**Kick-off: two-wheeled robot with camera**

A supplier of teaching equipment needs a small two-wheeled robot with a camera for college courses. Students drive it from a remote computer over a wireless link, and see, hear and speak through it. They also program it and add parts of their own. We plan 500 a year, for indoor use.

- **Size:** at most 210 mm wide, 180 mm long and 220 mm high with all its leads, to fit the colleges' lockers. Mass at most 1.5 kg before students add anything.
- **Additions:** 0.2 kg of sensors. The colleges' construction parts take M3 screws at 12.7 mm pitch, and should fit on all four sides. Allow for two more 2 A motors and sixteen hobby servos.
- **Battery:** the colleges own packs and chargers: six-cell sticks, 7.2 V, 3 Ah, 136 x 46 x 23 mm, 345 g, with Tamiya-type two-pole connectors. Students change packs without tools. One charge lasts 1.5 h at an average of 12 W.
- **Driving:** 0.4 m/s forward on a level floor at 7.2 V. It takes 1:12 ramps and 3 mm carpet edges with the sensors on board.
- **Standing:** it stands by itself when switched off. It must not fall over when it backs into a wall, or when a student's program reverses it at full speed.
- **Picture:** 640 x 480, at least 10 pictures a second. The camera is aimed by hand, 25 degrees up and down, and stays where it is put.
- **Handling:** students will lift it by the camera, so that takes 30 N in any direction. The top, behind the camera, takes a hand's push of 100 N.
- **Safety:** one switch stops both wheels. USB ports withstand 8 kV contact discharge to IEC 61000-4-2.

## Design

## What the brief asks of the wheels

With sensors the robot weighs 1.5 kg, or 14.7 N. A hard case for the motors is pulling away up a 1:12 ramp:

- slope: 14.7 / 12 = 1.2 N
- rolling, taken as 5%: 0.7 N
- acceleration at 2 m/s²: 3.0 N

That is 4.9 N in all. On a 54 mm wheel each motor gives 4.9 x 0.027 / 2 = 0.07 N m.

The other loads come from hands: 100 N on top and 30 N at the camera.

## Layout: what rests on what

The controller's case is the chassis. The gearmotors hang under it tail to tail, the battery lies across the cover, and the camera stands over the battery. The axle is 38.1 mm ahead of the middle and a ball castor 70 mm behind it, so the wheelbase is 108 mm.

| Choice | Alternative | Why it loses |
|---|---|---|
| One castor behind | Balancing on two wheels | Falls when switched off |
| | Axle in the middle, a castor at each end | Four supports on a rigid body: a carpet edge under a castor can unload a driven wheel |
| Case as chassis | Separate plate under a closed box | It fits, but a 147 x 130 x 1.52 mm plate adds 78 g and does nothing the case floor cannot |
| Battery on top | Battery under the case | Lying flat the pack needs 46 mm, and only 37 is free between tyres and castor bracket; on edge it hangs lower than the gearboxes |
| 54 mm wheels | 40 mm wheels | 175 rpm gives 0.37 m/s, and clearance under the gearboxes falls from 15.5 to 8.5 mm |

The price of the battery on top is a high centre of mass: by estimate 66 mm up and 31 mm behind the axle.

## Keeping the tail down

The weight holds the tail down with 1.3 x 9.81 x 0.031 = 0.40 N m. Two measures keep a push against a wall below that:

- Backward, the motor bridges limit current to 0.5 A, or 0.09 N m a wheel. Both push with 0.18 / 0.027 = 6.7 N.
- The castor's cup is the rearmost part, at y = 90. A wall meets it no higher than 27 mm, so the tipping moment is 6.7 x 0.027 = 0.18 N m. At the case's rim, 72 mm up, it would be 0.48 N m and the robot would tip.

The castor has a 25 mm ball. With sensors at the rear it carries about 5.3 N, and pulling it over a 3 mm edge takes 4.5 N. A 12.7 mm ball would need 8.5 N, more than the tyres grip at a friction of 0.6 (5.7 N).

## Wheel drives

Each drive is a bought 37 mm gearmotor: 175 rpm, 0.16 N m rated and 0.4 N m at the 2 A limit. The rated torque is over twice the 0.07 N m needed. The shaft sits 7 mm off centre and is turned downward, which lifts the gearbox.

The bracket is bent 1.9 mm sheet. Its slot, 6.4 mm wide, lets the 6 mm shaft out downward, so a gearmotor is changed with its bracket in place. A doubler spreads the bracket's load into the floor. The gearbox screws have captive washers and enter 2.6 mm, because beyond 3 mm they can touch the gears.

A turned hub carries a moulded rim and a foam tyre. The tyre's bore is 0.8 mm under the rim's 30 mm, and it is glued.

## Case and connectors

The base is a tray of 147 x 130 x 13.5 mm with rows of 3.2 mm holes at 12.7 mm pitch: eleven at front and rear, nine on each side. The cover is only 111 x 113 mm, so the board's rim stays open for terminals and headers. USB and network face the rear.

A 100 N push behind the camera puts 100 x 88 / 108 = 81 N on the castor, or 87 N with its share of the weight. The estimates, against a yield of about 190 MPa:

- Cover beside the network notch: 50 N x 23.5 mm over a 40 mm strip, 76 MPa.
- Base floor between pillar and castor bracket: 43.5 N x 30 mm over 36 mm, 94 MPa.
- Castor bracket's web: 87 N x 28 mm / 4 over 19.5 mm, 52 MPa.

## A camera that is aimed by hand

Uncompressed pictures of 0.61 MB would pass a full-speed USB port about twice a second. The bought module therefore compresses them: 15 a second in 0.5 MB/s.

The head is a 56 mm ball on an acetal neck, pivoted between two lugs of the foot. Each nitrile washer is 1.0 mm thick in a 0.9 mm space. The estimated friction is 50 N mm. The head's weight asks at most 0.055 x 9.81 x 40 x sin 30° = 11 N mm, so it stays put. A finger needs 50 / 40 = 1.3 N. The ends of the foot's slot stop the neck at 30 degrees.

## Changing the battery

The pack slides in from the left onto a printed cradle, over a sprung catch and up to a stop. Four M3 posts guide it with 1 mm on each side, and two rubber bumpers under the camera foot hold it down.

## Pieces and how they are made

At 500 a year the sheet parts are cut by laser and need no dies of their own. The injection mouldings part without slides; their bosses, ribs and deep walls have draft.

| Piece | Count | Material | Process |
|---|---|---|---|
| Case base, case cover | 1 each | 5052-H32, 1.52 mm | Laser, four bends, anodise; the cover's holes beside bends are drilled |
| Motor bracket | 2 | 5052-H32, 1.9 mm | Laser, one bend, drill, anodise |
| Bracket doubler | 2 | 5052-H32, 1.52 mm | Laser, anodise |
| Castor bracket | 1 | 5052-H32, 1.9 mm | Laser, four bends, anodise |
| Controller board | 1 | FR4 | Etch, place, solder |
| Hub | 2 | 6061-T6 | Turn, drill, tap |
| Rim | 2 | PA6 | Injection mould |
| Tyre | 2 | Foam rubber | Cure in a mould |
| Battery cradle | 1 | PA12 | Powder print |
| Speaker grille | 2 | Stainless 304, 0.91 mm | Laser, one bend |
| Camera foot | 1 | ABS | Injection mould, drill and ream pivot |
| Front and rear shell | 1 each | ABS | Injection mould |
| Camera neck | 1 | Acetal | Turn, mill |

Bought are the gearmotors, castor, fuse, thermistor, camera module, radio, speakers, microphone, lamp, switch, connectors, small rubber parts and fasteners.

## Leads and power

The positive lead passes a 10 A fuse that is glued on the pack, as is a thermistor. The load is 6.4 A at most, or 10.4 A with two added motors stalled; the fuse holds 11 A. The toggle carries only the gate current of the main transistors, and cuts drives and logic together. The right motor faces the other way, so its leads are crossed. The camera's cable has a tied coil for slack. Each USB port has a surge-clamping array at its socket.

## Assembly and service

Standoffs are clinched into the base first. Then come gearmotors, castor and wheels, the board, and the cover with its posts, cradle, switch and speakers. The camera follows, and the battery is last. A hex key reaches the four cover screws beside the pack, so the cover lifts off with all that it carries. The outer leads are unplugged first, those of switch and speakers once the cover is raised.

## Check against the brief

- **Size:** met. About 190 x 160 x 192.5 mm with leads; 160 mm over the tyres.
- **Mass:** met by estimate, 1.3 kg.
- **Additions:** met for parts and motors, with hole rows on four sides and terminals for four motors. The nuts for added parts sit under the board, though, so cover and board have to come out to place them. Sixteen servos plug in, but the board's 5 V for them is limited to 2 A, or 0.125 A each, so they cannot all work hard at once. Must they? That needs a larger 5 V supply and a larger fuse, of 15 A at most, as the pack's plugs and leads are made for no more.
- **Battery:** fit and tool-free change met, once each of the colleges' packs has been given its fuse and thermistor. Any other pack runs unfused, so the fuse belongs in the robot's own red lead, close to its hanging plug, and the thermistor on the cradle. 7.2 x 3 / 12 = 1.8 h against 1.5; the 12 W average is to be tested.
- **Speed:** met. 0.49 m/s unloaded, about 0.48 rolling.
- **Ramps and edges:** met on force going forward; grip, and backing over an edge, are to be tested.
- **Standing switched off:** met.
- **Backing into a wall:** met by estimate, 0.18 against 0.40 N m, as long as nothing that students add or plug in at the rear reaches past the castor's cup.
- **Sudden reverse:** to be tested. The limit allows 6.7 / 1.3 = 5.2 m/s², and the tail lifts at 4.6. The stop lasts about 0.1 s, so I expect a small hop. Normal ramps are 2 m/s². The backward limit has to drop to 0.35 A, or 6.7 x 0.35 / 0.5 = 4.7 N: 3.6 m/s² here, and 0.34 N m if a rear part meets a wall at the rim's height. Backing over a 3 mm carpet edge then needs a run-up, as the castor's 4.5 N and 0.5 N of rolling at the wheels come to 5.0 N; that is to be tested.
- **Picture and aim:** met, 15 a second and 30 degrees each way.
- **100 N on top:** met by the estimates above for a push on the centre line. At y = 50, a push more than about 20 mm to the side tips the robot over the line from castor to wheel. A hand lands there too, so the base needs a skid under each rear corner, clear of ramps and carpet edges. The floor above the skids has still to be checked for that push.
- **30 N at the camera:** to be tested. The foot sees an estimated 35 MPa against about 40 for ABS, and its ribs have sharp roots. A break drops the robot, so the ribs need rounded roots, and the foot a stronger plastic, such as polycarbonate at about 60 MPa. Deeper ribs would soon meet the pack, which lies 2.5 mm below them.
- **One switch:** met on the level, where it cuts both drives and the wheels coast to a stop. There are no brakes, so stopping and holding on a ramp are to be tested. If the tyres roll freely, the slope's 1.2 N asks 1.2 x 0.027 / 2 = 0.016 N m of each drive, and a greased 50:1 gearmotor normally takes more than that to turn from its wheel.
- **Discharge at USB:** to be tested.

I accept two weak spots. A free-standing robot tips forward at 12.8 x 31 / 164.5 = 2.4 N on the camera. The motor leads bow about 4 mm ahead of the case, so they touch a wall first.

The battery leads loop out at the left and can snag, and a torn one can short the pack, so a strap has to hold them.

The model that follows has none of these changes yet. Camera foot, skids, backward limit, fuse, thermistor and strap must be in it before we release it; the servo supply waits for your answer.

design.py (build123d, millimetres) builds the pieces and their assembly, and ends with product, the parts list, where each made piece names the folder of its shop programs. Its other words: bodies: what moves as one, the first standing still; joins: how the copies of a body hold; joints: a tree, each at 0 in the pose drawn; holds_by: the pair that keeps a setting, or hand, or load; stops: copies that meet at the end of a range; rolls: how it runs on the floor; cables: drawn only; order: each copy with the way it comes from, and how far; show: about six seconds of the product at work; along: threaded on before the wire is fixed; yearly: how many are made in a year; spec: the ratings, loads, sizes and flows of such a product; drives: what moves each axis; tools: tool points with their payload. Part 1 of 2:

FILE: design.py
"""Two-wheeled teaching robot with a webcam. The controller's case is the chassis; the front is at -y."""

import math

from build123d import *


# Case: base tray and cover, bent from one gauge
PITCH = 12.7
SHEET = 1.52
BEND = 2 * SHEET  # outer radius; the inner one is one thickness
RELIEF = 1.5
CORNER_GAP = 0.4
EDGE_R = 1
M3_HOLE = 3.4
ROW_HOLE = 3.2
ROW_Z = 8
CASE_W, CASE_D, CASE_H, CASE_Z = 147, 130, 13.5, 58.5
FRONT_HOLES, SIDE_HOLES = 11, 9
CLINCH_L, CLINCH_HOLE, CLINCH_GRIP = 12, 4.2, 0.04  # self-clinching M3 standoff
BOARD_W, BOARD_D, BOARD_T, BOARD_R = 142, 125, 1.6, 2
BOARD_Z = CASE_Z + CLINCH_L
BOARD_TOP = BOARD_Z + BOARD_T
PILLAR_L, STUD_L = 15, 6
PILLARS = [(x, y) for y in (-43.4, 44) for x in (-48, 48)]  # clear of the battery, so the cover lifts off with all that it carries
BOARD_SCREWS = [(0, -44), (0, 38)]
COVER_W, COVER_H, COVER_FRONT = 111, 16, -49.5
COVER_REAR = 63.5
COVER_D, COVER_Y = COVER_REAR - COVER_FRONT, (COVER_REAR + COVER_FRONT) / 2
COVER_TOP = BOARD_TOP + PILLAR_L + SHEET
COVER_HOLE_X = 50
WINDOW_Y, WINDOW_L, WINDOW_H = 17, 44, 9.8

# Connectors round the board's rim
PIN_PITCH, PIN_SIDE, PIN_OUT, PIN_TAIL, PIN_HOLE = 2.54, 0.64, 6, 3, 1
SERVO_HEADER, SERVO_PINS = Location((-30, -57.5)), (16, 3)
DIGITAL_HEADER, DIGITAL_PINS = Location((47.5, -58.7)), (8, 2)
ANALOGUE_HEADER, ANALOGUE_PINS = Location((-67, -54), 90), (5, 2)
TERMINAL_PITCH, TERMINAL_FRONT, TERMINAL_BACK, TERMINAL_H, TERMINAL_HOLE, TERMINAL_WIRE_Z = 3.5, 4.4, 3.1, 8.5, 1.2, 3
TERMINAL_X = 66.5
SERIAL_HEADER, SERIAL_PINS = Location((TERMINAL_X, 34), 90), (3, 1)  # upright on the open rim
PROGRAMMING_HEADER, PROGRAMMING_PINS = Location((TERMINAL_X, 49), 90), (6, 1)
HEADERS = {"Servo": (SERVO_HEADER, SERVO_PINS), "Digital": (DIGITAL_HEADER, DIGITAL_PINS), "Analogue": (ANALOGUE_HEADER, ANALOGUE_PINS),
           "Serial": (SERIAL_HEADER, SERIAL_PINS), "Programming": (PROGRAMMING_HEADER, PROGRAMMING_PINS)}
SERVO_TERMINAL = Location((-3, -57.7))
MOTOR_TERMINALS = [Location((TERMINAL_X, y), 90) for y in (-47, -8)]
ENCODER_TERMINALS = [Location((-TERMINAL_X, -3 + 4 * TERMINAL_PITCH * k), -90) for k in range(4)]
POWER_AT = Location((12.5, -57.5))
POWER_W, POWER_D, POWER_PITCH, POWER_HOLE = 13.5, 9, 6.2, 2.2  # Tamiya two-pole connector
PLUG_GRIP = 0.04  # how much tighter a plug is than its socket
POWER_SOCKET_H, POWER_PLUG_H, POWER_NOSE = 15.5, 16.5, (11, 6.5, 12)
PH, PICO = (2, 4.5, 6, 0.75), (1.25, 3.2, 4.2, 0.5)  # JST PH and Molex PicoBlade: pitch, depth, height, hole
THERMISTOR_AT = Location((-67, -38), 90)
SPEAKER_AT = Location((0, -24))
SWITCH_AT = Location((10, 33))
USB_X, USB_Y = (-32, -12), 50  # row of pins
USB_W, USB_H, USB_L, USB_AXIS, USB_DEPTH = 14.5, 7, 13.5, 3.7, 9  # USB A receptacle
USB_SHELL = (12, 4.5, 12)  # USB A plug
USB_HOLES = [(-3.5, 0, 0.95), (-1, 0, 0.95), (1, 0, 0.95), (3.5, 0, 0.95), (-6.57, 2.71, 2.3), (6.57, 2.71, 2.3)]
RADIO_L, USB_GRIP_L, USB_BOOT = 6, 16, 9  # short radio and angled plug, which stay inside the castor's reach
LAN_X, LAN_W, LAN_L, LAN_H, LAN_MOUTH = 33, 16, 21.3, 13.5, (11.9, 7, 8)  # RJ45 jack HR911105A; the mouth's width, height and middle
LAN_NOSE, LAN_PEGS, LAN_PEG_HOLE = 10.9, 11.43, 3.25  # its face lies so far behind its two pegs, flush with the cover
LAN_TABS, LAN_TAB_BACK, LAN_TAB_HOLE = 15.49, 3.05, 1.63  # its shield's two solder tabs
LAN_Y = COVER_REAR - LAN_NOSE
TOGGLE_X, TOGGLE_Z, TOGGLE_HOLE, TOGGLE_PIVOT, TOGGLE_THROW = 10, 78.8, 6.2, 6.9, 12.5

# Wheel drive, in the gearbox's frame: z outward from the middle of its face, y up
AXLE_Y, FACE_X, OFFSET = -3 * PITCH, 50, 7
TYRE_D, TYRE_W, TYRE_R, TYRE_X, TYRE_STRETCH = 54, 20, 2, 60, 0.8
AXLE_Z = TYRE_D / 2
GEARBOX_Z = AXLE_Z + OFFSET
GEARBOX_D, GEARBOX_L, BOSS_D, BOSS_H = 37, 20, 12, 6
FACE_CIRCLE, FACE_THREAD = 31, 3.4  # six M3 of a 37 mm gearbox; a screw that enters over 3 mm can touch the gears
FACE_SCREW_L, FACE_WASHER_D, FACE_WASHER_T = 5, 6, 0.5  # the captive washer keeps the screw's tip short of them
SHAFT_D, SHAFT_L, FLAT, FLAT_L = 5.97, 21, 5.5, 12  # 6 mm D-shaft
CAN_D, CAN_L, END_CAP_L, TAG_R, TAG_L = 34, 18, 2.5, 12, 4
CRIMP_W, CRIMP_ANGLE = 2, -15  # two dents in the can hold its end cap
LEAD_IN = 0.3
BRACKET_T, BRACKET_W, BRACKET_REACH, BOLT_X, BOSS_PLAY = 1.9, 38, 12, 57.5, 0.15
BRACKET_TOP = CASE_Z - SHEET - GEARBOX_Z
DOUBLER_IN = 29
KEYHOLE_W = 6.4  # lets the shaft out downward, so a gearmotor is changed with the bracket in place
HUB_Z, HUB_D, HUB_L, FLANGE_D, FLANGE_T, PILOT_D, PILOT_L, HUB_BORE = 7.5, 13, 13, 23, 4, 9, 3, 6
SET_SCREW_Z, SET_SCREW_L = 6, 4
WHEEL_SCREW_R = 8.5
RIM_D, RIM_WALL, RIM_INSET, WEB_T, RIB_T, RIB_H = 30, 2, 0.3, 2.5, 1.2, 2
WEB_Z = FACE_X + HUB_Z + HUB_L + FLANGE_T - TYRE_X
DRAFT = 1

# Rear ball castor. Its cup is the rearmost part, so a wall meets the robot low down
CASTOR_Y, BALL_D, CUP_D, CASTOR_H, CUP_LIP, STEM_D, STEM_L = 70, 25, 40, 32, 23.5, 8, 25
HAT_W, HAT_WEB, HAT_REACH, HAT_FRONT, HAT_REAR, STEM_HOLE = 32, 28, 31, 26, 62, 8.5  # its bracket
HAT_H = CASE_Z - CASTOR_H

# Battery: a stick pack of two rows of three sub-C cells
CELL_D, CELL_L, WRAP_T, WRAP_LAP, WRAP_SEAM = 22.6, 42.6, 0.3, 2, 52.5
CRADLE_T, CRADLE_PLAY, CRADLE_EAR, STOP_H = 2, 0.3, 8, 7
CATCH_W, CATCH_H, CATCH_L, CATCH_ROOT = 14, 3, 6, -44
BATTERY_X, BATTERY_Y = -7, -18
BATTERY_Z = COVER_TOP + CRADLE_T + WRAP_T + CELL_D / 2
BATTERY_TOP = BATTERY_Z + CELL_D / 2 + WRAP_T
STACK = 3 * CELL_L
CAP_H, CAP_R, LEAD_HOLE = 4, 2, 3
POSTS = [(x * PITCH, BATTERY_Y + y * PITCH) for y in (-2, 2) for x in (-3, 3)]
POST_L = 40
FUSE_AT, FUSE_BOX = (-63, -27), (10, 16, 4)
BEAD_X, BEAD_ANGLE = 48, 32  # thermistor, on the front row's shoulder, where it passes the camera's bumpers
HANGING_PLUG = Location((-78, -20, 126), (-90, 0, 0)) * Rot(0, 6, -35)

# Speakers
SPEAKER_X, SPEAKER_Y, SPEAKER_UP = 26, -47, 11.3
GRILLE_D, GRILLE_T, GRILLE_HOLE, GRILLE_PITCH, GRILLE_NECK = 20, 0.91, 1.4, 2.3, 12
GRILLE_FOOT, GRILLE_SCREW, M2_HOLE = 9.6, 6.6, 2.2
SPEAKER_D, SPEAKER_H = 18, 3.5
GROMMET_AT, GROMMET_HOLE, GROMMET_BORE, GROMMET_D, GROMMET_LIP, GROMMET_T = (0, -38), 10, 7, 14, 2, 1.5  # passes the speakers' plug

# Camera head, in its own frame: z along the line of sight, y up
CAMERA_Y, PIVOT_Z, NECK_L, TILT = BATTERY_Y, 124.5, 40, 30
HEAD_R, HEAD_WALL, FACE_Z, FACE_STEP = 28, 2, 18.5, 0.5
FUNNEL_Z, FUNNEL_FLOOR, FUNNEL_SIDE, FUNNEL_TOP = 14.5, 11, 53, 30  # the last two are angles
FUNNEL_BLEND = 2
LIP_H, LIP_T, LIP_PLAY = 1.5, 0.9, 0.1
THROAT_OUT, THROAT_IN, POLE = 27, 23.8, 27.5
THROAT_GRIP, THROAT_PLAY = 0.04, 0.1  # a side: the screwed shells pinch the groove's floor, and clear its flats and flanks
LAMP_Y, LAMP_Z, LAMP_HOLE = 19.5, 15, 3.1
MIC_Y, SOUND_HOLE, SOUND_PITCH = -17.5, 1.1, 2
MIC_D, MIC_H, MIC_Z, MIC_SEAT = 6, 2.7, 12.8, 13.5
CAMERA_BOARD, BOSS_AT, SHELL_BOSS, SHELL_PILOT, SHELL_HOLE, SHELL_WELL, PILOT_DEPTH = 32, 14, 4.4, 1.8, 2.4, 4.8, 7
SHELL_SCREWS = [(BOSS_AT, BOSS_AT), (-BOSS_AT, -BOSS_AT)]
SENSOR_SCREWS = [(BOSS_AT, -BOSS_AT), (-BOSS_AT, BOSS_AT)]
CAMERA_SOCKET, LAMP_PADS, MIC_PADS = (0, 10.5), (0, 14.3), (0, -14.3)
CAMERA_CABLE, RELIEF_HOLE, RELIEF_D, RELIEF_BOOT = 3, 8, 10.5, 6  # the cable's small plug passes the hole of its strain relief
HOLDER_W, HOLDER_T, HOLDER_H, LENS_THREAD = 14, 4, 7.5, 8  # M8 lens mount
BARREL_D, BARREL_L, BARREL_Z, BARREL_HEAD, APERTURE, HOOD_D = 10, 9, 6, 5, 3, 5
LENS_D, LENS_EDGE, LENS_TOP, LENS_BORE, LENS_SEAT = 6, 6.5, 0.96, 6.1, 7.4  # 50 degrees across the 2.36 mm of a 1/6 inch sensor
NECK_D, NECK_FLATS, NECK_UNDER, NECK_CHAMFER, GROOVE_D, NECK_HEAD, PIVOT_HOLE = 15, 12, 4.5, 1.5, 13, 2.2, 3.03
NECK_TOP, GROOVE_Z, GROOVE_W = NECK_L - THROAT_IN + NECK_HEAD, NECK_L - THROAT_OUT, THROAT_OUT - THROAT_IN + 2.5 * THROAT_PLAY

# Camera foot, about the pivot
FOOT_TOP, FOOT_T, FOOT_FLAT, FOOT_BEND, FOOT_DROOP, TAIL_DROOP = 6, 3, 7, 14, 55, 35
STANDOFF_L = 30
TAIL_TOP = COVER_TOP + STANDOFF_L + FOOT_T - PIVOT_Z
FOOT_HALF = [(9, -16.5), (28, -26), (47, -16), (40, -4), (18, 7), (18, 57)]
FOOT_CORNER, TOE_R, FOOT_EDGE, BEAD_W, BEAD_H, LOBE_X = 8, 18, 1, 2.5, 0.8, 14
TAIL_SCREWS = [(-13, 35), (13, 35), (0, 50)]
SPINE_T, SPINE_H, SPINE_L = 2.2, 6.5, 54  # two ribs from the lugs to the tail
LUG_GAP, LUG_T, LUG_R, SLOT_END, SLOT_LEAD_IN = 13, 3, 4.5, 11.7, 0.6
FRICTION_D, FRICTION_T, POCKET_D, POCKET_H = 7, 1, 6.9, 0.4  # captive in the neck, and squeezed by a tenth for 50 N mm
LEGS, LEG_D, LEG_BORE, BUMPER_H = [(x, -CELL_D / 2) for x in (-18, 18)], 6, 3.2, 2
LEG_END = BATTERY_TOP + BUMPER_H - 0.2 - PIVOT_Z

UP = (Align.CENTER, Align.CENTER, Align.MIN)
DOWN = (Align.CENTER, Align.CENTER, Align.MAX)


def polar(radius, angle, about=(0, 0)):
    return about[0] + radius * math.cos(math.radians(angle)), about[1] + radius * math.sin(math.radians(angle))


def tan(angle):
    return math.tan(math.radians(angle))


OUTPUT = (0, -OFFSET)
FACE_HOLES = [polar(FACE_CIRCLE / 2, 60 * k) for k in range(6)]
WHEEL_SCREWS = [(0, WHEEL_SCREW_R), (0, -WHEEL_SCREW_R)]
BOLTS = [(s * BOLT_X, AXLE_Y + y) for s in (-1, 1) for y in (-PITCH, PITCH)]
CASTOR_BOLTS = [(x * PITCH, y * PITCH) for x in (-2, 2) for y in (2.5, 4.5)]
FOOT_POSTS = [(x, CAMERA_Y + y) for x, y in TAIL_SCREWS]
GRILLE_SCREWS = [(s * SPEAKER_X, SPEAKER_Y + GRILLE_SCREW) for s in (-1, 1)]
GRILLE_HOLES = [(GRILLE_PITCH * (i + j / 2), GRILLE_PITCH * j * math.sqrt(3) / 2) for j in range(-3, 5) for i in range(-4, 5) if i * i + i * j + j * j <= 13]  # no row beside the bend
USB_NOTCH, LAN_NOTCH = (USB_W + 1, USB_H + 0.5), (LAN_W + 1, BEND + RELIEF)  # the second runs through the bend into the top


def turned(points):
    """A solid of revolution about z, from (radius, z) corners."""
    with BuildPart() as solid:
        with BuildSketch(Plane.XZ):
            Polygon(*points, align=None)
        revolve(axis=Axis.Z)
    return solid.part


# ---------------------------------------------------------------- case

def tray_wall(root, wing, high):
    """One bent wall, its outside on y = 0: the bend is 2 x root long, the wall 2 x wing."""
    with BuildPart() as wall:
        with BuildSketch(Plane.YZ):
            with Locations((BEND, BEND)):
                Circle(BEND)
                Circle(SHEET, mode=Mode.SUBTRACT)
            Rectangle(BEND, BEND, align=Align.MIN, mode=Mode.INTERSECT)
        extrude(amount=root, both=True)
        with BuildSketch(Plane.XZ):
            with Locations((0, (BEND + high) / 2)):
                RectangleRounded(2 * wing, high - BEND, EDGE_R)
        extrude(amount=-SHEET)
    return wall.part


def tray(width, depth, high):
    """A four-sided tray with relieved corners; the front and rear walls close them."""
    x, y = width / 2 - BEND - RELIEF, depth / 2 - BEND - RELIEF
    ends, sides = tray_wall(x, width / 2, high), tray_wall(y, depth / 2 - SHEET - CORNER_GAP, high)
    with BuildPart() as box:
        with BuildSketch():
            Rectangle(width - 2 * BEND, depth - 2 * BEND)
            with GridLocations(2 * x + 4 * RELIEF, 2 * y + 4 * RELIEF, 2, 2):
                RectangleRounded(4 * RELIEF, 4 * RELIEF, EDGE_R, mode=Mode.SUBTRACT)
        extrude(amount=SHEET)
        with Locations((0, -depth / 2), Location((0, depth / 2), 180)):
            add(ends)
        with Locations(Location((width / 2, 0), 90), Location((-width / 2, 0), -90)):
            add(sides)
    return box.part


def make_case_base():
    shell = tray(CASE_W, CASE_D, CASE_H)
    with BuildPart() as base:
        add(shell)
        for plane, count in ((Plane.XZ, FRONT_HOLES), (Plane.YZ, SIDE_HOLES)):
            with BuildSketch(plane):
                with Locations((0, ROW_Z)), GridLocations(PITCH, 0, count, 1):
                    Circle(ROW_HOLE / 2)
            extrude(amount=CASE_W, both=True, mode=Mode.SUBTRACT)
        with BuildSketch():
            with Locations(*BOLTS, *CASTOR_BOLTS):
                Circle(M3_HOLE / 2)
            with Locations(*PILLARS, *BOARD_SCREWS):
                Circle(CLINCH_HOLE / 2)
        extrude(amount=SHEET, mode=Mode.SUBTRACT)
    return base.part


def make_case_cover():
    shell = tray(COVER_W, COVER_D, COVER_H)
    with BuildPart() as cover:
        with Locations(Location((0, COVER_Y, 0), (0, 180, 0))):
            add(shell)
        with BuildSketch(Plane.XZ.offset(-COVER_FRONT)):
            with Locations((-COVER_HOLE_X, -ROW_Z), (COVER_HOLE_X, -ROW_Z)):
                Circle(ROW_HOLE / 2)
        extrude(amount=-SHEET, mode=Mode.SUBTRACT)
        with BuildSketch(Plane.YZ.offset(-COVER_W / 2)):  # side window
            with Locations((WINDOW_Y, -COVER_H)):
                RectangleRounded(WINDOW_L, 2 * WINDOW_H, EDGE_R)
        extrude(amount=SHEET, mode=Mode.SUBTRACT)
        with BuildSketch(Plane.XZ.offset(-COVER_REAR)):  # ports and switch
            with Locations(*[(x, -COVER_H) for x in USB_X]):
                RectangleRounded(USB_NOTCH[0], 2 * USB_NOTCH[1], EDGE_R)
            with Locations((TOGGLE_X, TOGGLE_Z - COVER_TOP)):
                Circle(TOGGLE_HOLE / 2)
        extrude(amount=SHEET, mode=Mode.SUBTRACT)
        with BuildSketch():  # for the network jack
            with Locations((LAN_X, COVER_REAR)):
                RectangleRounded(LAN_NOTCH[0], 2 * LAN_NOTCH[1], EDGE_R)
        extrude(amount=-COVER_H, mode=Mode.SUBTRACT)
        with BuildSketch():
            with Locations(*PILLARS, *POSTS, *FOOT_POSTS):
                Circle(M3_HOLE / 2)
            with Locations(GROMMET_AT):
                Circle(GROMMET_HOLE / 2)
            with Locations(*GRILLE_SCREWS):
                Circle(M2_HOLE / 2)
        extrude(amount=-SHEET, mode=Mode.SUBTRACT)
    return cover.part


def pin_grid(place, pitch, columns, rows=1):
    """Board positions of a connector's pins, column by column."""
    spots = [place * Pos((i - (columns - 1) / 2) * pitch, (j - (rows - 1) / 2) * pitch) for i in range(columns) for j in range(rows)]
    return [(spot.position.X, spot.position.Y) for spot in spots]


def make_controller_board():
    holes = [(PIN_HOLE, pin_grid(place, PIN_PITCH, *pins)) for place, pins in HEADERS.values()]
    holes += [(TERMINAL_HOLE, pin_grid(place, TERMINAL_PITCH, 4)) for place in MOTOR_TERMINALS + ENCODER_TERMINALS]
    holes += [(TERMINAL_HOLE, pin_grid(SERVO_TERMINAL, TERMINAL_PITCH, 2)), (POWER_HOLE, pin_grid(POWER_AT, POWER_PITCH, 2))]
    holes += [(PH[3], pin_grid(place, PH[0], 2)) for place in (THERMISTOR_AT, SPEAKER_AT, SWITCH_AT)]
    holes += [(d, [(x + u, USB_Y + v) for x in USB_X]) for u, v, d in USB_HOLES]
    holes += [(LAN_PEG_HOLE, pin_grid(Pos(LAN_X, LAN_Y), LAN_PEGS, 2)), (LAN_TAB_HOLE, pin_grid(Pos(LAN_X, LAN_Y - LAN_TAB_BACK), LAN_TABS, 2))]
    with BuildPart() as board:
        with BuildSketch():
            RectangleRounded(BOARD_W, BOARD_D, BOARD_R)
            for d, spots in holes + [(ROW_HOLE, PILLARS + BOARD_SCREWS)]:
                with Locations(*spots):
                    Circle(d / 2, mode=Mode.SUBTRACT)
        extrude(amount=BOARD_T)
    return board.part


# ---------------------------------------------------------------- motor mount

def make_motor_bracket():
    bend = 2 * BRACKET_T
    with BuildPart() as bracket:
        with BuildSketch():
            Circle(BRACKET_W / 2)
            Rectangle(BRACKET_W, BRACKET_TOP - bend, align=(Align.CENTER, Align.MIN))
            with Locations(OUTPUT):
                Circle(BOSS_D / 2 + BOSS_PLAY, mode=Mode.SUBTRACT)
                Rectangle(KEYHOLE_W, BRACKET_W, align=(Align.CENTER, Align.MAX), mode=Mode.SUBTRACT)
            with Locations(*FACE_HOLES[::2]):
                Circle(M3_HOLE / 2, mode=Mode.SUBTRACT)
        extrude(amount=BRACKET_T)
        with BuildSketch(Plane.YZ):
            with Locations((BRACKET_TOP - bend, bend)):
                Circle(bend)
                Circle(BRACKET_T, mode=Mode.SUBTRACT)
                Rectangle(bend, bend, align=(Align.MIN, Align.MAX), mode=Mode.INTERSECT)
            with Locations((BRACKET_TOP, bend)):
                Rectangle(BRACKET_T, BRACKET_REACH - bend, align=(Align.MAX, Align.MIN))
        extrude(amount=BRACKET_W / 2, both=True)
        fillet(bracket.edges().filter_by(Axis.Y).group_by(Axis.Z)[-1], 2 * EDGE_R)
        with BuildSketch(Plane.XZ.offset(-BRACKET_TOP)):
            with Locations((-PITCH, BOLT_X - FACE_X), (PITCH, BOLT_X - FACE_X)):
                Circle(M3_HOLE / 2)
        extrude(amount=BRACKET_T, mode=Mode.SUBTRACT)
    return bracket.part


def doubler_outline():
    with BuildSketch(mode=Mode.PRIVATE) as outline:
        with Locations((DOUBLER_IN, 0)):
            RectangleRounded(FACE_X + BRACKET_REACH - DOUBLER_IN, BRACKET_W, 2 * EDGE_R, align=(Align.MIN, Align.CENTER))
        with Locations((BOLT_X, -PITCH), (BOLT_X, PITCH)):
            Circle(M3_HOLE / 2, mode=Mode.SUBTRACT)
    return outline.sketch


def make_bracket_doubler():
    """Spreads the bracket's load into the case floor."""
    outline = doubler_outline()
    with BuildPart() as doubler:
        extrude(outline, amount=SHEET)
    return doubler.part


# ---------------------------------------------------------------- wheel and castor

def make_hub():
    with BuildPart() as hub:
        Cylinder(HUB_D / 2, HUB_L, align=UP)
        with Locations((0, 0, HUB_L)):
            Cylinder(FLANGE_D / 2, FLANGE_T, align=UP)
            Cylinder(PILOT_D / 2, FLANGE_T + PILOT_L, align=UP)
        ends = hub.edges().filter_by(GeomType.CIRCLE).sort_by(Axis.Z)
        chamfer([ends[0], ends[-1]], LEAD_IN)
        with Locations(Location((0, 0, 0), (180, 0, 0))):
            CounterSinkHole(HUB_BORE / 2, HUB_BORE / 2 + LEAD_IN, counter_sink_angle=90)
        with Locations(*[(x, y, HUB_L) for x, y in WHEEL_SCREWS]):
            Cylinder(1.5, FLANGE_T, align=UP, mode=Mode.SUBTRACT)  # M3
        with BuildSketch(Plane.YZ):
            with Locations((0, SET_SCREW_Z)):
                Circle(1.5)  # M3, over the shaft's flat
        extrude(amount=HUB_D, mode=Mode.SUBTRACT)
    return hub.part


def make_rim():
    out, inner, face, top = RIM_D / 2, RIM_D / 2 - RIM_WALL, WEB_Z + WEB_T, TYRE_W - RIM_INSET
    lean, lip = (face - RIM_INSET) * tan(DRAFT), (top - face) * tan(DRAFT)
    section = turned([(PILOT_D / 2 + 0.1, WEB_Z), (inner - lean, WEB_Z), (inner, RIM_INSET), (out - lean - LEAD_IN, RIM_INSET), (out - lean, RIM_INSET + LEAD_IN),
                      (out, face), (out - lip, top), (inner + lip, top), (inner, face), (PILOT_D / 2 + 0.1, face)])
    with BuildPart() as rim:
        add(section)
        with BuildSketch(Plane.XY.offset(face)):
            with PolarLocations((PILOT_D / 2 + out) / 2, 4, 45):
                Rectangle(inner - PILOT_D / 2, RIB_T)
        extrude(amount=RIB_H, taper=DRAFT)
        with Locations(*WHEEL_SCREWS):
            Hole(M3_HOLE / 2)
    return rim.part


def make_tyre():
    bore = (RIM_D - TYRE_STRETCH) / 2
    with BuildPart() as tyre:
        with BuildSketch(Plane.XZ) as section:
            with Locations((bore, 0)):
                Rectangle(TYRE_D / 2 - bore, TYRE_W, align=Align.MIN)
            fillet(section.vertices().group_by(Axis.X)[-1], TYRE_R)
        revolve(axis=Axis.Z)
    return tyre.part


def make_castor_bracket():
    """A hat section about the castor's stem; its walls lean back from under the case."""
    t, bend, half = BRACKET_T, 2 * BRACKET_T, HAT_W / 2
    front, rear = HAT_FRONT - CASTOR_Y, HAT_REAR - CASTOR_Y
    with BuildPart() as bracket:
        with BuildSketch(Plane.XZ) as section:
            Polygon((0, 0), (half, 0), (half, HAT_H - t), (HAT_REACH, HAT_H - t), (HAT_REACH, HAT_H), (half - t, HAT_H), (half - t, t), (0, t), align=None)
            for x, z, radius in ((half, 0, bend), (half - t, t, t), (half, HAT_H - t, t), (half - t, HAT_H, bend)):
                fillet(section.vertices().sort_by_distance((x, z, 0))[0], radius)
            mirror(about=Plane.YZ)
        extrude(amount=CASTOR_Y, both=True)
        with BuildSketch(Plane.YZ):
            Polygon((-HAT_WEB / 2, 0), (HAT_WEB / 2, 0), (HAT_WEB / 2, bend), (rear, HAT_H - bend), (rear, HAT_H), (front, HAT_H), (front, HAT_H - bend), (-HAT_WEB / 2, bend), align=None)
        extrude(amount=HAT_W, both=True, mode=Mode.INTERSECT)
        corners = bracket.edges().filter_by(Axis.Z).group_by(Axis.X)
        fillet(corners[0] + corners[-1], 2 * EDGE_R)
        Hole(STEM_HOLE / 2)
        with Locations(*[(x, y - CASTOR_Y) for x, y in CASTOR_BOLTS]):
            Hole(M3_HOLE / 2)
    return bracket.part


# ---------------------------------------------------------------- battery and speakers

def make_battery_cradle():
    """The pack slides in from the left, over the catch and up to the stop; a finger presses the catch down to free it."""
    left, right = (BATTERY_X + s * (STACK / 2 + CAP_H + CRADLE_PLAY) for s in (-1, 1))
    ears = [(x, y - BATTERY_Y) for x, y in POSTS[2:]]
    with BuildPart() as cradle:
        with BuildSketch() as plan:
            with Locations((CATCH_ROOT, 0)):
                Rectangle(right + CRADLE_T - CATCH_ROOT, CELL_D, align=(Align.MIN, Align.CENTER))
                Rectangle(CATCH_ROOT - left + CATCH_L, CATCH_W, align=(Align.MAX, Align.CENTER))
            with Locations(*[(x, (y + CRADLE_EAR / 2) / 2) for x, y in ears]):
                Rectangle(CRADLE_EAR, ears[0][1] + CRADLE_EAR / 2)
            fillet([v for v in plan.vertices() if v.X < right], EDGE_R / 2)
            with Locations(*ears):
                Circle(M3_HOLE / 2, mode=Mode.SUBTRACT)
        extrude(amount=CRADLE_T)
        with Locations((right, 0, CRADLE_T)):
            Box(CRADLE_T, CELL_D, STOP_H, align=(Align.MIN, Align.CENTER, Align.MIN))
        fillet(cradle.edges().filter_by(Axis.X).group_by(Axis.Z)[-1], 2 * EDGE_R)
        with BuildSketch(Plane.XZ):
            Polygon((left - CATCH_L + EDGE_R, CRADLE_T), (left, CRADLE_T), (left, CRADLE_T + CATCH_H), (left - EDGE_R, CRADLE_T + CATCH_H), align=None)
        extrude(amount=CATCH_W / 2, both=True)
    return cradle.part


def make_speaker_grille():
    bend = 2 * GRILLE_T
    with BuildPart() as grille:
        with BuildSketch(Plane.XZ):
            with Locations((0, bend)):
                Rectangle(GRILLE_NECK, SPEAKER_UP - bend, align=(Align.CENTER, Align.MIN))
            with Locations((0, SPEAKER_UP)):
                Circle(GRILLE_D / 2)
                with Locations(*GRILLE_HOLES):
                    Circle(GRILLE_HOLE / 2, mode=Mode.SUBTRACT)
            Rectangle(GRILLE_D, 2 * bend, mode=Mode.SUBTRACT)
        extrude(amount=-GRILLE_T)
        with BuildSketch(Plane.YZ):  # foot
            with Locations((bend, bend)):
                Circle(bend)
                Circle(GRILLE_T, mode=Mode.SUBTRACT)
                Rectangle(bend, bend, align=Align.MAX, mode=Mode.INTERSECT)
            with Locations((bend, 0)):
                Rectangle(GRILLE_FOOT - bend, GRILLE_T, align=Align.MIN)
        extrude(amount=GRILLE_NECK / 2, both=True)
        fillet(grille.edges().filter_by(Axis.Z).group_by(Axis.Y)[-1], EDGE_R)
        with Locations((0, GRILLE_SCREW)):
            Hole(M2_HOLE / 2)
    return grille.part


# ---------------------------------------------------------------- camera

def funnel(wall=0):
    """The rectangular lens funnel; with a wall, its back."""
    with BuildPart() as pyramid:
        for plane, angle, mode in ((Plane.XZ, FUNNEL_SIDE, Mode.ADD), (Plane.YZ, FUNNEL_TOP, Mode.INTERSECT)):
            corners = [(FUNNEL_FLOOR / 2 + (z - FUNNEL_Z) * tan(angle) + wall / math.cos(math.radians(angle)), z) for z in (FUNNEL_Z - wall, HEAD_R + 1)]
            with BuildSketch(plane):
                Polygon(*corners, *[(-x, z) for x, z in corners[::-1]], align=None)
            extrude(amount=2 * HEAD_R, both=True, mode=mode)
    return pyramid.part


def throat(more=0):
    """The double-D opening that grips the neck's groove, half in each shell."""
    with BuildPart() as opening:
        with BuildSketch(Plane.XZ.offset(THROAT_IN - 3)):
            Circle(GROOVE_D / 2 - THROAT_GRIP + more)
            Rectangle(NECK_FLATS + 2 * (THROAT_PLAY + more), 2 * NECK_D, mode=Mode.INTERSECT)
        extrude(amount=HEAD_R)
    return opening.part


def ball_half(radius, under, side):
    """The front (1) or rear (-1) half of a ball, flattened, with draft, where the neck enters."""
    with BuildPart() as half:
        Sphere(radius, arc_size1=min(0, 90 * side), arc_size2=max(0, 90 * side), align=None)
        split(bisect_by=Plane((0, -under, 0), z_dir=(0, 1, -side * tan(DRAFT))))
    return half.part


def make_front_shell():
    inner = HEAD_R - HEAD_WALL
    room, skin, mouth, neck = ball_half(inner, THROAT_IN, 1) - funnel(HEAD_WALL), ball_half(HEAD_R, THROAT_OUT, 1), funnel(), throat()
    with BuildPart() as hollow:
        add(room)
        with Locations(*[(x, y, BOARD_T) for x, y in SHELL_SCREWS + SENSOR_SCREWS]):
            Cone(SHELL_BOSS / 2, SHELL_BOSS / 2 + HEAD_R * tan(DRAFT / 2), HEAD_R, align=UP, mode=Mode.SUBTRACT)
        with Locations((0, LAMP_Y, LAMP_Z)):
            Cone(LAMP_HOLE / 2 + 1, LAMP_HOLE / 2 + 1.2, 10, align=UP, mode=Mode.SUBTRACT)
        with Locations((0, MIC_Y, MIC_SEAT)):  # ring that the microphone is glued into
            Cone(MIC_D / 2 + 1.2, MIC_D / 2 + 1.4, 12, align=UP, mode=Mode.SUBTRACT)
            Cone(MIC_D / 2 + 0.12, MIC_D / 2, 12, align=UP)
        add(room, mode=Mode.INTERSECT)
    with BuildPart() as face:  # the face lies a step below the ball
        with Locations((0, 0, FACE_Z)):
            Cylinder(HEAD_R, HEAD_R, align=UP)
        Sphere(HEAD_R - FACE_STEP, mode=Mode.SUBTRACT)
    with BuildPart() as shell:
        add(skin)
        for cut in (hollow.part, face.part, mouth):
            add(cut, mode=Mode.SUBTRACT)
        fillet(shell.edges().group_by(Axis.Z)[-1], FUNNEL_BLEND)  # the face blends into the funnel above and below the lens
        with BuildSketch():  # lip into the rear shell
            Circle(inner + LIP_T)
            Circle(inner, mode=Mode.SUBTRACT)
            Rectangle(NECK_D + 4, HEAD_R, align=(Align.CENTER, Align.MAX), mode=Mode.SUBTRACT)
        extrude(amount=-LIP_H)
        add(neck, mode=Mode.SUBTRACT)
        Hole(BARREL_D / 2 + 0.2)
        with Locations((0, LAMP_Y)):
            Hole(LAMP_HOLE / 2)
        with Locations((0, MIC_Y, FACE_Z)), GridLocations(SOUND_PITCH, 0, 3, 1):
            Cylinder(SOUND_HOLE / 2, MIC_SEAT / 2, mode=Mode.SUBTRACT)
        with Locations(*[(x, y, BOARD_T) for x, y in SHELL_SCREWS + SENSOR_SCREWS]):
            Cone(SHELL_PILOT / 2, SHELL_PILOT / 2 - 0.1, PILOT_DEPTH, align=UP, mode=Mode.SUBTRACT)
    return shell.part


def shell_wells(wall=0):
    """The wells that the two shell screws are driven through; with a wall, their outside."""
    with BuildPart() as wells:
        with Locations(*[(x, y, wall - HEAD_WALL) for x, y in SHELL_SCREWS]):
            Cone(SHELL_WELL / 2 + wall + HEAD_R * tan(DRAFT / 2), SHELL_WELL / 2 + wall, HEAD_R, align=DOWN)
    return wells.part


def make_rear_shell():
    inner = HEAD_R - HEAD_WALL
    room, skin, wells, neck = ball_half(inner, THROAT_IN, -1), ball_half(HEAD_R, THROAT_OUT, -1), shell_wells(), throat()
    with BuildPart() as hollow:
        add(room)
        Cylinder(RELIEF_D / 2 + 0.5, POLE - GROMMET_T, align=DOWN)  # seat for the cable's strain relief
        with Locations(*SHELL_SCREWS):
            Cone(SHELL_WELL / 2 + 1.4 + HEAD_R * tan(DRAFT / 2), SHELL_WELL / 2 + 1.4, HEAD_R, align=DOWN, mode=Mode.SUBTRACT)
    with BuildPart() as shell:
        add(skin)
        split(bisect_by=Plane.XY.offset(-POLE))
        for cut in (hollow.part, wells, neck):
            add(cut, mode=Mode.SUBTRACT)
        with BuildSketch():  # rebate for the front shell's lip
            Circle(inner + LIP_T + LIP_PLAY)
            Circle(inner - 0.5, mode=Mode.SUBTRACT)
            Rectangle(NECK_D + 3, HEAD_R, align=(Align.CENTER, Align.MAX), mode=Mode.SUBTRACT)
        extrude(amount=-LIP_H - 2 * LIP_PLAY, mode=Mode.SUBTRACT)
        Hole(RELIEF_HOLE / 2)
        with Locations(*SHELL_SCREWS):
            Hole(SHELL_HOLE / 2)
    return shell.part


def make_camera_neck():
    with BuildPart() as neck:
        with Locations((0, 0, -NECK_UNDER)):
            Cylinder(NECK_D / 2, NECK_UNDER + NECK_TOP, align=UP)
        chamfer(neck.edges().sort_by(Axis.Z)[0], NECK_CHAMFER)
        with BuildSketch(Plane.XY.offset(GROOVE_Z)):  # groove for the shells
            Circle(NECK_D)
            Circle(GROOVE_D / 2, mode=Mode.SUBTRACT)
        extrude(amount=GROOVE_W, mode=Mode.SUBTRACT)
        Box(NECK_FLATS, 2 * NECK_D, 2 * NECK_L, mode=Mode.INTERSECT)
        with Locations(*[Plane.YZ.rotated((0, 0, turn)).offset(NECK_FLATS / 2) for turn in (0, 180)]):  # pockets for the friction washers
            Cylinder(POCKET_D / 2, POCKET_H, align=DOWN, mode=Mode.SUBTRACT)
            with Locations((0, 0, -POCKET_H)):
                CounterSinkHole(PIVOT_HOLE / 2, PIVOT_HOLE / 2 + LEAD_IN, NECK_D, counter_sink_angle=90)
    return neck.part


def under_foot(depth, reach=60):
    """All that lies more than depth below the foot's arched top."""
    front, rear = FOOT_FLAT + FOOT_BEND * tan(FOOT_DROOP / 2), FOOT_FLAT + FOOT_BEND * tan(TAIL_DROOP / 2)
    heel = rear + (FOOT_TOP - TAIL_TOP) / tan(TAIL_DROOP)
    toe = -front - reach / tan(FOOT_DROOP)
    with BuildPart() as room:
        with BuildSketch(Plane.YZ) as side:
            Polygon((toe, FOOT_TOP - reach), (2 * reach, FOOT_TOP - reach), (2 * reach, TAIL_TOP), (heel, TAIL_TOP), (rear, FOOT_TOP), (-front, FOOT_TOP), align=None)
            fillet(side.vertices().sort_by(Axis.X)[1:4], FOOT_BEND)
            if depth:
                offset(amount=-depth)
        extrude(amount=reach, both=True)
    return room.part


def foot_outline():
    with BuildSketch(mode=Mode.PRIVATE) as outline:
        Polygon(*FOOT_HALF, *[(-x, y) for x, y in FOOT_HALF[::-1]], align=None)
        corners = outline.vertices().sort_by(Axis.Y)
        fillet(corners[:2], TOE_R)
        fillet([v for v in outline.vertices() if (abs(round(v.X, 3)), round(v.Y, 3)) in FOOT_HALF], FOOT_CORNER)
    return outline.sketch


def foot_moulding():
    outline, top, skin, core, underside = foot_outline(), under_foot(0), under_foot(BEAD_H), under_foot(FOOT_T / 2), under_foot(FOOT_T)
    with BuildPart() as hollows:  # each lobe is dished inside a bead
        with BuildSketch() as lobes:
            add(outline)
            offset(amount=-BEAD_W)
            Rectangle(2 * LOBE_X, 4 * NECK_L, mode=Mode.SUBTRACT)
        extrude(amount=NECK_L, both=True)
        add(skin, mode=Mode.SUBTRACT)
    with BuildPart() as legs:
        with Locations(*[(x, y, LEG_END) for x, y in LEGS]):
            Cone(LEG_D / 2, LEG_D / 2 + 0.2, NECK_D + 5, align=UP)
        add(core, mode=Mode.INTERSECT)
        with Locations(*[(x, y, LEG_END) for x, y in LEGS]):
            Cone(LEG_BORE / 2, LEG_BORE / 2 - 0.1, 9, align=UP, mode=Mode.SUBTRACT)
    with BuildPart() as lugs:
        with BuildSketch(Plane.YZ):
            Circle(LUG_R)
            Trapezoid(2 * LUG_R + 0.2, FOOT_TOP - 1, 90 - DRAFT, rotation=180, align=(Align.CENTER, Align.MAX))
        extrude(amount=NECK_D, both=True)
        with BuildSketch(Plane.XZ):
            with Locations(((LUG_GAP + LUG_T) / 2, 0), (-(LUG_GAP + LUG_T) / 2, 0)):
                Trapezoid(LUG_T + 2 * FOOT_TOP * tan(DRAFT / 2), 2 * FOOT_TOP, 90 - DRAFT / 2, rotation=180)
        extrude(amount=NECK_D, both=True, mode=Mode.INTERSECT)
    with BuildPart() as ribs:
        with BuildSketch(Plane.XY.offset(FOOT_TOP)):
            with Locations((0, SPINE_L / 2)), GridLocations(LUG_GAP + LUG_T, 0, 2, 1):
                Rectangle(SPINE_T, SPINE_L)
        extrude(amount=-NECK_L / 2, taper=DRAFT / 2)
        add(core, mode=Mode.INTERSECT)
        add(under_foot(FOOT_T + SPINE_H), mode=Mode.SUBTRACT)
    with BuildPart() as foot:
        extrude(outline, amount=NECK_L, both=True)
        add(top, mode=Mode.INTERSECT)
        add(underside, mode=Mode.SUBTRACT)
        walls = [face for face in foot.faces() if abs(face.normal_at().Z) < 0.01]
        edges = [edge for face in walls for edge in face.edges() if abs(edge.tangent_at().Z) < 0.99]
        fillet(edges, FOOT_EDGE)
        add(hollows.part, mode=Mode.SUBTRACT)
        with BuildSketch():  # its ends stop the neck
            RectangleRounded(LUG_GAP + 0.4, 2 * SLOT_END, 2 * EDGE_R)
            with Locations(*TAIL_SCREWS):
                Circle(M3_HOLE / 2)
        extrude(amount=NECK_L, both=True, mode=Mode.SUBTRACT)
        add([legs.part, lugs.part, ribs.part])
        with BuildSketch(Plane.XZ):  # leads the neck and its washers in between the lugs
            with Locations((0, FOOT_TOP)):
                Trapezoid(LUG_GAP + 2 * SLOT_LEAD_IN, FOOT_T / 2, 65, rotation=180, align=(Align.CENTER, Align.MIN))
        extrude(amount=LUG_R + 0.5, both=True, mode=Mode.SUBTRACT)
    return foot.part


def make_camera_foot():
    moulding = foot_moulding()
    with BuildPart() as foot:
        add(moulding)
        with Locations(Location((-LUG_GAP / 2 - LUG_T, 0, 0), (0, -90, 0))):
            CounterSinkHole(PIVOT_HOLE / 2, PIVOT_HOLE / 2 + LEAD_IN, 2 * NECK_D, counter_sink_angle=90)
    return foot.part


# ---------------------------------------------------------------- bought: fasteners

def make_screw(d, length, head, high):
    """A pan or button head screw with a cross recess."""
    with BuildPart() as screw:
        Cylinder(d / 2, length, align=DOWN)
        chamfer(screw.edges().sort_by(Axis.Z)[0], 0.12 * d)
        Cylinder(head / 2, high, align=UP)
        fillet(screw.edges().sort_by(Axis.Z)[-1], 0.55 * high)
        with Locations((0, 0, high)):
            Box(0.5 * head, 0.2 * d, high, mode=Mode.SUBTRACT)
            Box(0.2 * d, 0.5 * head, high, mode=Mode.SUBTRACT)
    return screw.part


def make_face_screw():
    """M3 with a captive washer, which seats on z = 0."""
    plain = make_screw(3, FACE_SCREW_L, 5.6, 2.4)
    with BuildPart() as screw:
        Cylinder(FACE_WASHER_D / 2, FACE_WASHER_T, align=UP)
        with Locations((0, 0, FACE_WASHER_T)):
            add(plain)
    return screw.part


def make_socket_screw(length, head=None, high=0):
    """M3 with a hexagon socket: a cap or button head, or none."""
    with BuildPart() as screw:
        Cylinder(1.5, length, align=DOWN)
        chamfer(screw.edges().sort_by(Axis.Z)[0], 0.36)
        if head:
            Cylinder(head / 2, high, align=UP)
            fillet(screw.edges().sort_by(Axis.Z)[-1], 0.3 if high > 2 else 1.4)
        with BuildSketch(Plane.XY.offset(high)):
            RegularPolygon((2.5 if high > 2 else 2 if head else 1.5) / 2, 6, major_radius=False)
        extrude(amount=-1.2, mode=Mode.SUBTRACT)
    return screw.part


def make_hexagon(length, thread, stud=0, collar=0):
    """M3 nut, lock nut or standoff, 5.5 across flats."""
    with BuildPart() as piece:
        Cylinder(3.2, length, align=UP)
        chamfer(piece.edges().filter_by(GeomType.CIRCLE), 0.4)
        with BuildSketch():
            RegularPolygon(2.75, 6, major_radius=False)
        extrude(amount=length, mode=Mode.INTERSECT)
        if collar:
            Cylinder(2.5, length + collar, align=UP)
        if stud:
            Cylinder(1.5, stud, align=DOWN)
        else:
            Cylinder(1.5, thread, align=UP, mode=Mode.SUBTRACT)
        with Locations((0, 0, length + collar)):
            Cylinder(1.5, thread, align=DOWN, mode=Mode.SUBTRACT)
    return piece.part


def make_small_nut(d, high, flats):
    """For the grilles and for the switch."""
    with BuildPart() as nut:
        with BuildSketch():
            RegularPolygon(flats / 2, 6, major_radius=False)
            Circle(d / 2, mode=Mode.SUBTRACT)
        extrude(amount=high)
    return nut.part


def make_ring(outside, bore, length):
    """A washer."""
    with BuildPart() as ring:
        Cylinder(outside / 2, length, align=UP)
        Hole(bore / 2)
    return ring.part


def make_clinch_standoff():  # its hexagon head, 4.8 across, sinks flush into the floor and is drawn as one with it
    with BuildPart() as standoff:
        Cylinder((CLINCH_HOLE + CLINCH_GRIP) / 2, SHEET, align=UP)
        Cylinder(CLINCH_HOLE / 2, CLINCH_L, align=UP)
        chamfer(standoff.edges().sort_by(Axis.Z)[-1], 0.2)
        Hole(1.5)  # M3
    return standoff.part


def make_stem_nut():
    """M8 lock nut, 13 across flats."""
    with BuildPart() as nut:
        Cylinder(7.5, 6.8, align=UP)
        chamfer(nut.edges().filter_by(GeomType.CIRCLE), 0.8)
        with BuildSketch():
            RegularPolygon(6.5, 6, major_radius=False)
        extrude(amount=6.8, mode=Mode.INTERSECT)
        with Locations((0, 0, 6.8)):
            Cone(6.1, 5.2, 2.4, align=UP)
        Hole(STEM_D / 2)
    return nut.part


def make_castor_cup():
    """Seats on z = 0, with its stem upward."""
    middle = BALL_D / 2 - CASTOR_H
    mouth = math.sqrt(BALL_D**2 / 4 - (middle + CUP_LIP) ** 2)
    with BuildPart() as cup:
        Cylinder(CUP_D / 2, -middle, align=DOWN)
        fillet(cup.edges().group_by(Axis.Z)[-1], 0.12 * CUP_D)
        with Locations((0, 0, middle)):
            Cone(mouth + 1, CUP_D / 2, CUP_LIP + middle, align=DOWN)  # cover that keeps the ball in
            Sphere(BALL_D / 2 + 0.1, mode=Mode.SUBTRACT)
        Cylinder(STEM_D / 2, STEM_L, align=UP)
        chamfer(cup.edges().group_by(Axis.Z)[-1], 0.8)
    return cup.part


def make_ball():
    with BuildPart() as ball:
        with Locations((0, 0, BALL_D / 2 - CASTOR_H)):
            Sphere(BALL_D / 2)
    return ball.part


def make_grommet():
    with BuildPart() as grommet:
        with Locations((0, 0, GROMMET_LIP / 2), (0, 0, -GROMMET_T - GROMMET_LIP / 2)):
            Cylinder(GROMMET_D / 2, GROMMET_LIP)
        fillet(grommet.edges().filter_by(GeomType.CIRCLE), 0.4 * GROMMET_LIP)
        Cylinder(GROMMET_HOLE / 2, GROMMET_T, align=DOWN)
        Hole(GROMMET_BORE / 2)
    return grommet.part


def make_strain_relief():
    """Moulded on the camera's cable; its cone is pushed through the shell, and the groove snaps in."""
    bore, groove, flange = CAMERA_CABLE / 2, RELIEF_HOLE / 2, RELIEF_D / 2
    return turned([(bore, -GROMMET_T - 2.5), (groove - 0.5, -GROMMET_T - 2.5), (groove + 0.7, -GROMMET_T - 0.5), (groove + 0.7, -GROMMET_T), (groove, -GROMMET_T), (groove, 0),
                   (flange, 0), (flange, 1.5), (bore + 1.5, 1.5), (bore + 0.7, RELIEF_BOOT), (bore, RELIEF_BOOT)])


def make_bumper():
    with BuildPart() as bumper:
        Cone(LEG_D / 2 - 0.5, LEG_D / 2, BUMPER_H, align=DOWN)
    return bumper.part


def make_block(size, radius):
    """Fuse holder or thermistor."""
    with BuildPart() as block:
        Box(*size, align=UP)
        fillet(block.edges().filter_by(Axis.Z), radius)
    return block.part


# ---------------------------------------------------------------- bought: gear motor, battery, speaker, camera module

def make_gearbox():
    """Closed and greased; its steel gears are not drawn."""
    with BuildPart() as gearbox:
        Cylinder(GEARBOX_D / 2, GEARBOX_L, align=DOWN)
        fillet(gearbox.edges().filter_by(GeomType.CIRCLE), 0.5)
        with Locations(OUTPUT):
            Cylinder(BOSS_D / 2, BOSS_H, align=UP)
            Cylinder(SHAFT_D / 2 + 0.03, 2 * BOSS_H, mode=Mode.SUBTRACT)
        with Locations(*FACE_HOLES):
            Cylinder(1.5, FACE_THREAD + 1, align=DOWN, mode=Mode.SUBTRACT)  # M3
    return gearbox.part


def make_output_shaft():
    with BuildPart() as shaft:
        with Locations((0, 0, SHAFT_L)):
            Cylinder(SHAFT_D / 2, SHAFT_L + BOSS_H - 0.1, align=DOWN)
        chamfer(shaft.edges().sort_by(Axis.Z)[-1], LEAD_IN)
        with Locations((FLAT - SHAFT_D / 2, 0, SHAFT_L)):
            Box(SHAFT_D, SHAFT_D, FLAT_L, align=(Align.MIN, Align.CENTER, Align.MAX), mode=Mode.SUBTRACT)
    return shaft.part


def make_motor_can():
    with BuildPart() as can:
        Cylinder(CAN_D / 2, CAN_L, align=DOWN)
        fillet(can.edges().sort_by(Axis.Z)[-1], 2)  # leaves a groove behind the gearbox
        with Locations((0, 0, CRIMP_W / 4 - CAN_L)), PolarLocations(CAN_D / 2, 2, CRIMP_ANGLE):
            Box(CRIMP_W, CRIMP_W, CRIMP_W, align=UP, mode=Mode.SUBTRACT)
    return can.part


def make_motor_end_cap():
    with BuildPart() as cap:
        with Locations((0, 0, -CAN_L)):
            Cylinder(CAN_D / 2 - 0.3, END_CAP_L, align=DOWN)
            fillet(cap.edges().sort_by(Axis.Z)[0], 0.8)
            Cylinder(4, END_CAP_L + 2, align=DOWN)
        with Locations((0, 0, -CAN_L - END_CAP_L - 1.5)):
            Cylinder(1.2, 0.5, align=DOWN, mode=Mode.SUBTRACT)
    return cap.part


def make_solder_tags():
    with BuildPart() as tags:
        with Locations((0, 0, -CAN_L - END_CAP_L)), GridLocations(0, 2 * TAG_R, 1, 2):
            Box(3, 0.5, TAG_L, align=DOWN)
    return tags.part

def make_battery():
    """Its sleeve is shrunk over the cells and two end caps; the leads leave the cap at -z."""
    with BuildPart() as pack:
        with BuildSketch():
            SlotCenterToCenter(CELL_D, CELL_D)
        extrude(amount=STACK / 2 + CAP_H, both=True)
        ends = pack.faces().sort_by(Axis.Z)
        fillet(ends[0].edges() + ends[-1].edges(), CAP_R)
        for start, end in ((-STACK / 2 - WRAP_LAP, -WRAP_SEAM - WRAP_T), (WRAP_T - WRAP_SEAM, WRAP_SEAM - WRAP_T), (WRAP_SEAM + WRAP_T, STACK / 2 + WRAP_LAP)):
            with BuildSketch(Plane.XY.offset(start)):  # the sleeve, with a ring seam near each end
                SlotCenterToCenter(CELL_D, CELL_D + 2 * WRAP_T)
            extrude(amount=end - start)
        with Locations((0, 0, -STACK / 2)), GridLocations(CELL_D, 0, 2, 1):
            Cylinder(LEAD_HOLE / 2, CAP_H, align=DOWN, mode=Mode.SUBTRACT)
    return pack.part


def make_speaker():
    rim = SPEAKER_D / 2
    return turned([(0, -0.8), (3, -1.4), (rim - 1.4, -0.5), (rim - 1.4, 0), (rim, 0), (rim, -1), (rim - 2.5, -2.2), (4.5, -2.2), (4.5, -SPEAKER_H), (0, -SPEAKER_H)])


def make_camera_board():  # the module's chips are left off
    with BuildPart() as board:
        with BuildSketch():
            RectangleRounded(CAMERA_BOARD, CAMERA_BOARD, BOARD_R)
            with Locations(*SHELL_SCREWS, *SENSOR_SCREWS):
                Circle(SHELL_HOLE / 2, mode=Mode.SUBTRACT)
            with Locations(*pin_grid(Pos(CAMERA_SOCKET), PICO[0], 4), *pin_grid(Pos(LAMP_PADS), PIN_PITCH, 2), *pin_grid(Pos(MIC_PADS), PIN_PITCH, 2)):
                Circle(PICO[3] / 2, mode=Mode.SUBTRACT)
        extrude(amount=BOARD_T)
    return board.part


def make_lens_holder():
    with BuildPart() as holder:
        Box(HOLDER_W, HOLDER_W, HOLDER_T, align=UP)
        Cylinder(BARREL_D / 2, HOLDER_H, align=UP)
        Hole(LENS_THREAD / 2 + 0.02)
    return holder.part


def make_lens_barrel():
    with BuildPart() as barrel:
        with Locations((0, 0, BARREL_L)):
            Cylinder(BARREL_D / 2, BARREL_HEAD, align=DOWN)
        chamfer(barrel.edges().filter_by(GeomType.CIRCLE), LEAD_IN)
        Cylinder(LENS_THREAD / 2, BARREL_L, align=UP)
        Cylinder(LENS_BORE / 2, LENS_SEAT, align=UP, mode=Mode.SUBTRACT)
        with Locations((0, 0, BARREL_L)):
            CounterSinkHole(APERTURE / 2, HOOD_D / 2, counter_sink_angle=90)
    return barrel.part


def make_lens():  # its four elements as one body
    with BuildPart() as lens:
        with BuildSketch(Plane.XZ):
            with BuildLine():
                TangentArc((0, LENS_EDGE + LENS_TOP), (LENS_D / 2, LENS_EDGE), tangent=(1, 0))
                Polyline((LENS_D / 2, LENS_EDGE), (LENS_D / 2, 0), (0, 0), (0, LENS_EDGE + LENS_TOP))
            make_face()
        revolve(axis=Axis.Z)
    return lens.part


def make_lamp():
    with BuildPart() as lamp:
        Cylinder(1.5, 5.1, align=UP)
        fillet(lamp.edges().sort_by(Axis.Z)[-1], 1.4)
        Cylinder(1.9, 1, align=UP)
        with GridLocations(PIN_PITCH, 0, 2, 1):
            Box(0.5, 0.5, 4, align=DOWN)
    return lamp.part


def make_microphone():
    with BuildPart() as capsule:
        Cylinder(MIC_D / 2, MIC_H, align=UP)
        fillet(capsule.edges().sort_by(Axis.Z)[-1], 0.25)
        with GridLocations(PIN_PITCH, 0, 2, 1):
            Cylinder(0.3, 2, align=DOWN)
    return capsule.part


# ---------------------------------------------------------------- bought: connectors and switch

def make_header_bar(columns, rows):
    with BuildPart() as bar:
        with BuildSketch():
            Rectangle(columns * PIN_PITCH, rows * PIN_PITCH)
            with GridLocations(PIN_PITCH, PIN_PITCH, columns, rows):
                Rectangle(PIN_SIDE - PLUG_GRIP, PIN_SIDE - PLUG_GRIP, mode=Mode.SUBTRACT)
        extrude(amount=PIN_PITCH)
    return bar.part


def make_header_pins(columns, rows):
    with BuildPart() as pins:
        with Locations((0, 0, -PIN_TAIL)), GridLocations(PIN_PITCH, PIN_PITCH, columns, rows):
            Box(PIN_SIDE, PIN_SIDE, PIN_TAIL + PIN_PITCH + PIN_OUT, align=UP)
    return pins.part


def make_terminal_clamps(poles):
    with BuildPart() as clamps:
        with GridLocations(TERMINAL_PITCH, 0, poles, 1):
            with Locations((0, 0, TERMINAL_WIRE_Z)):
                Box(2.6, 4, 3.6)
                Box(1.8, 4, 2.2, mode=Mode.SUBTRACT)
            with Locations((0, 0, TERMINAL_WIRE_Z + 1.8)):
                Cylinder(1.3, 3, align=UP)
            with Locations((0, 0, TERMINAL_WIRE_Z + 4.8)):
                Box(3, 0.5, 1.2, mode=Mode.SUBTRACT)
            with Locations((0, 0, TERMINAL_WIRE_Z - 1.8)):
                Cylinder(0.5, TERMINAL_WIRE_Z - 1.8 + PIN_TAIL, align=DOWN)
    return clamps.part


def make_terminal_housing(poles):
    """Wires enter from -y."""
    with BuildPart() as housing:
        with BuildSketch(Plane.YZ):
            Polygon((-TERMINAL_FRONT, 0), (TERMINAL_BACK, 0), (TERMINAL_BACK, TERMINAL_H), (1.2 - TERMINAL_FRONT, TERMINAL_H), (-TERMINAL_FRONT, 5.6), align=None)
        extrude(amount=poles * TERMINAL_PITCH / 2, both=True)
        with GridLocations(TERMINAL_PITCH, 0, poles, 1):
            with Locations((0, 2, TERMINAL_WIRE_Z)):
                Box(2.6, TERMINAL_FRONT + 2, 3.6, align=(Align.CENTER, Align.MAX, Align.CENTER), mode=Mode.SUBTRACT)
            with Locations((0, 0, TERMINAL_WIRE_Z)):
                Cylinder(1.35, TERMINAL_H, align=UP, mode=Mode.SUBTRACT)
            Hole(0.5)
    return housing.part


def make_power_socket(on_board):
    with BuildPart() as socket:
        Box(POWER_W, POWER_D, POWER_SOCKET_H, align=UP)
        fillet(socket.edges().filter_by(Axis.Z), EDGE_R)
        with Locations((0, 0, POWER_SOCKET_H)):
            Box(*POWER_NOSE, align=DOWN, mode=Mode.SUBTRACT)
        with GridLocations(POWER_PITCH, 0, 2, 1):
            if on_board:
                Cylinder(1, PIN_TAIL, align=DOWN)
            else:
                Cylinder(1.5, 2.5, align=UP, mode=Mode.SUBTRACT)
    return socket.part


def make_power_plug():
    with BuildPart() as plug:
        Box(POWER_W, POWER_D, POWER_PLUG_H, align=UP)
        fillet(plug.edges().filter_by(Axis.Z), EDGE_R)
        Box(POWER_NOSE[0] + PLUG_GRIP, POWER_NOSE[1] + PLUG_GRIP, POWER_NOSE[2], align=DOWN)
        with BuildSketch(Plane.YZ):  # latch
            Polygon((POWER_D / 2, 2), (POWER_D / 2, -6), (POWER_D / 2 + 1.4, -6), (POWER_D / 2 + 2.2, 9), (POWER_D / 2 + 1.2, 9), (POWER_D / 2 + 1, 4), (POWER_D / 2, 4), align=None)
        extrude(amount=2, both=True)
        with Locations((0, 0, POWER_PLUG_H)), GridLocations(POWER_PITCH, 0, 2, 1):
            Box(4.6, 5.6, 6, align=DOWN, mode=Mode.SUBTRACT)
    return plug.part


def make_lead_socket(kind, poles):
    pitch, deep, high, hole = kind
    with BuildPart() as socket:
        Box((poles + 1) * pitch, deep, high, align=UP)
        with Locations((0, 0, 1.5)):
            Box((poles + 1) * pitch - 1, deep - 1, high, align=UP, mode=Mode.SUBTRACT)
        with GridLocations(pitch, 0, poles, 1):
            Cylinder(hole / 2 - 0.08, PIN_TAIL, align=DOWN)
    return socket.part


def make_lead_plug(kind, poles):
    pitch, deep, high, hole = kind
    with BuildPart() as plug:
        with Locations((0, 0, 1.5)):
            Box((poles + 1) * pitch - 1 + PLUG_GRIP, deep - 1 + PLUG_GRIP, high - 0.5, align=UP)
        with Locations((0, 0, high + 1)), GridLocations(pitch, 0, poles, 1):
            Box(0.7 * pitch, 0.7 * pitch, 2, align=DOWN, mode=Mode.SUBTRACT)
    return plug.part


def make_usb_socket():
    """The mouth faces +y."""
    with BuildPart() as socket:
        with Locations((0, USB_L, 0)):
            Box(USB_W, USB_L + 1, USB_H, align=(Align.CENTER, Align.MAX, Align.MIN))
        with Locations((0, USB_L, USB_AXIS)):
            Box(USB_SHELL[0], USB_DEPTH, USB_SHELL[1], align=(Align.CENTER, Align.MAX, Align.CENTER), mode=Mode.SUBTRACT)
        for x, y, d in USB_HOLES:
            with Locations((x, y)):
                Cylinder(d / 2 - 0.15, PIN_TAIL, align=DOWN)
    return socket.part
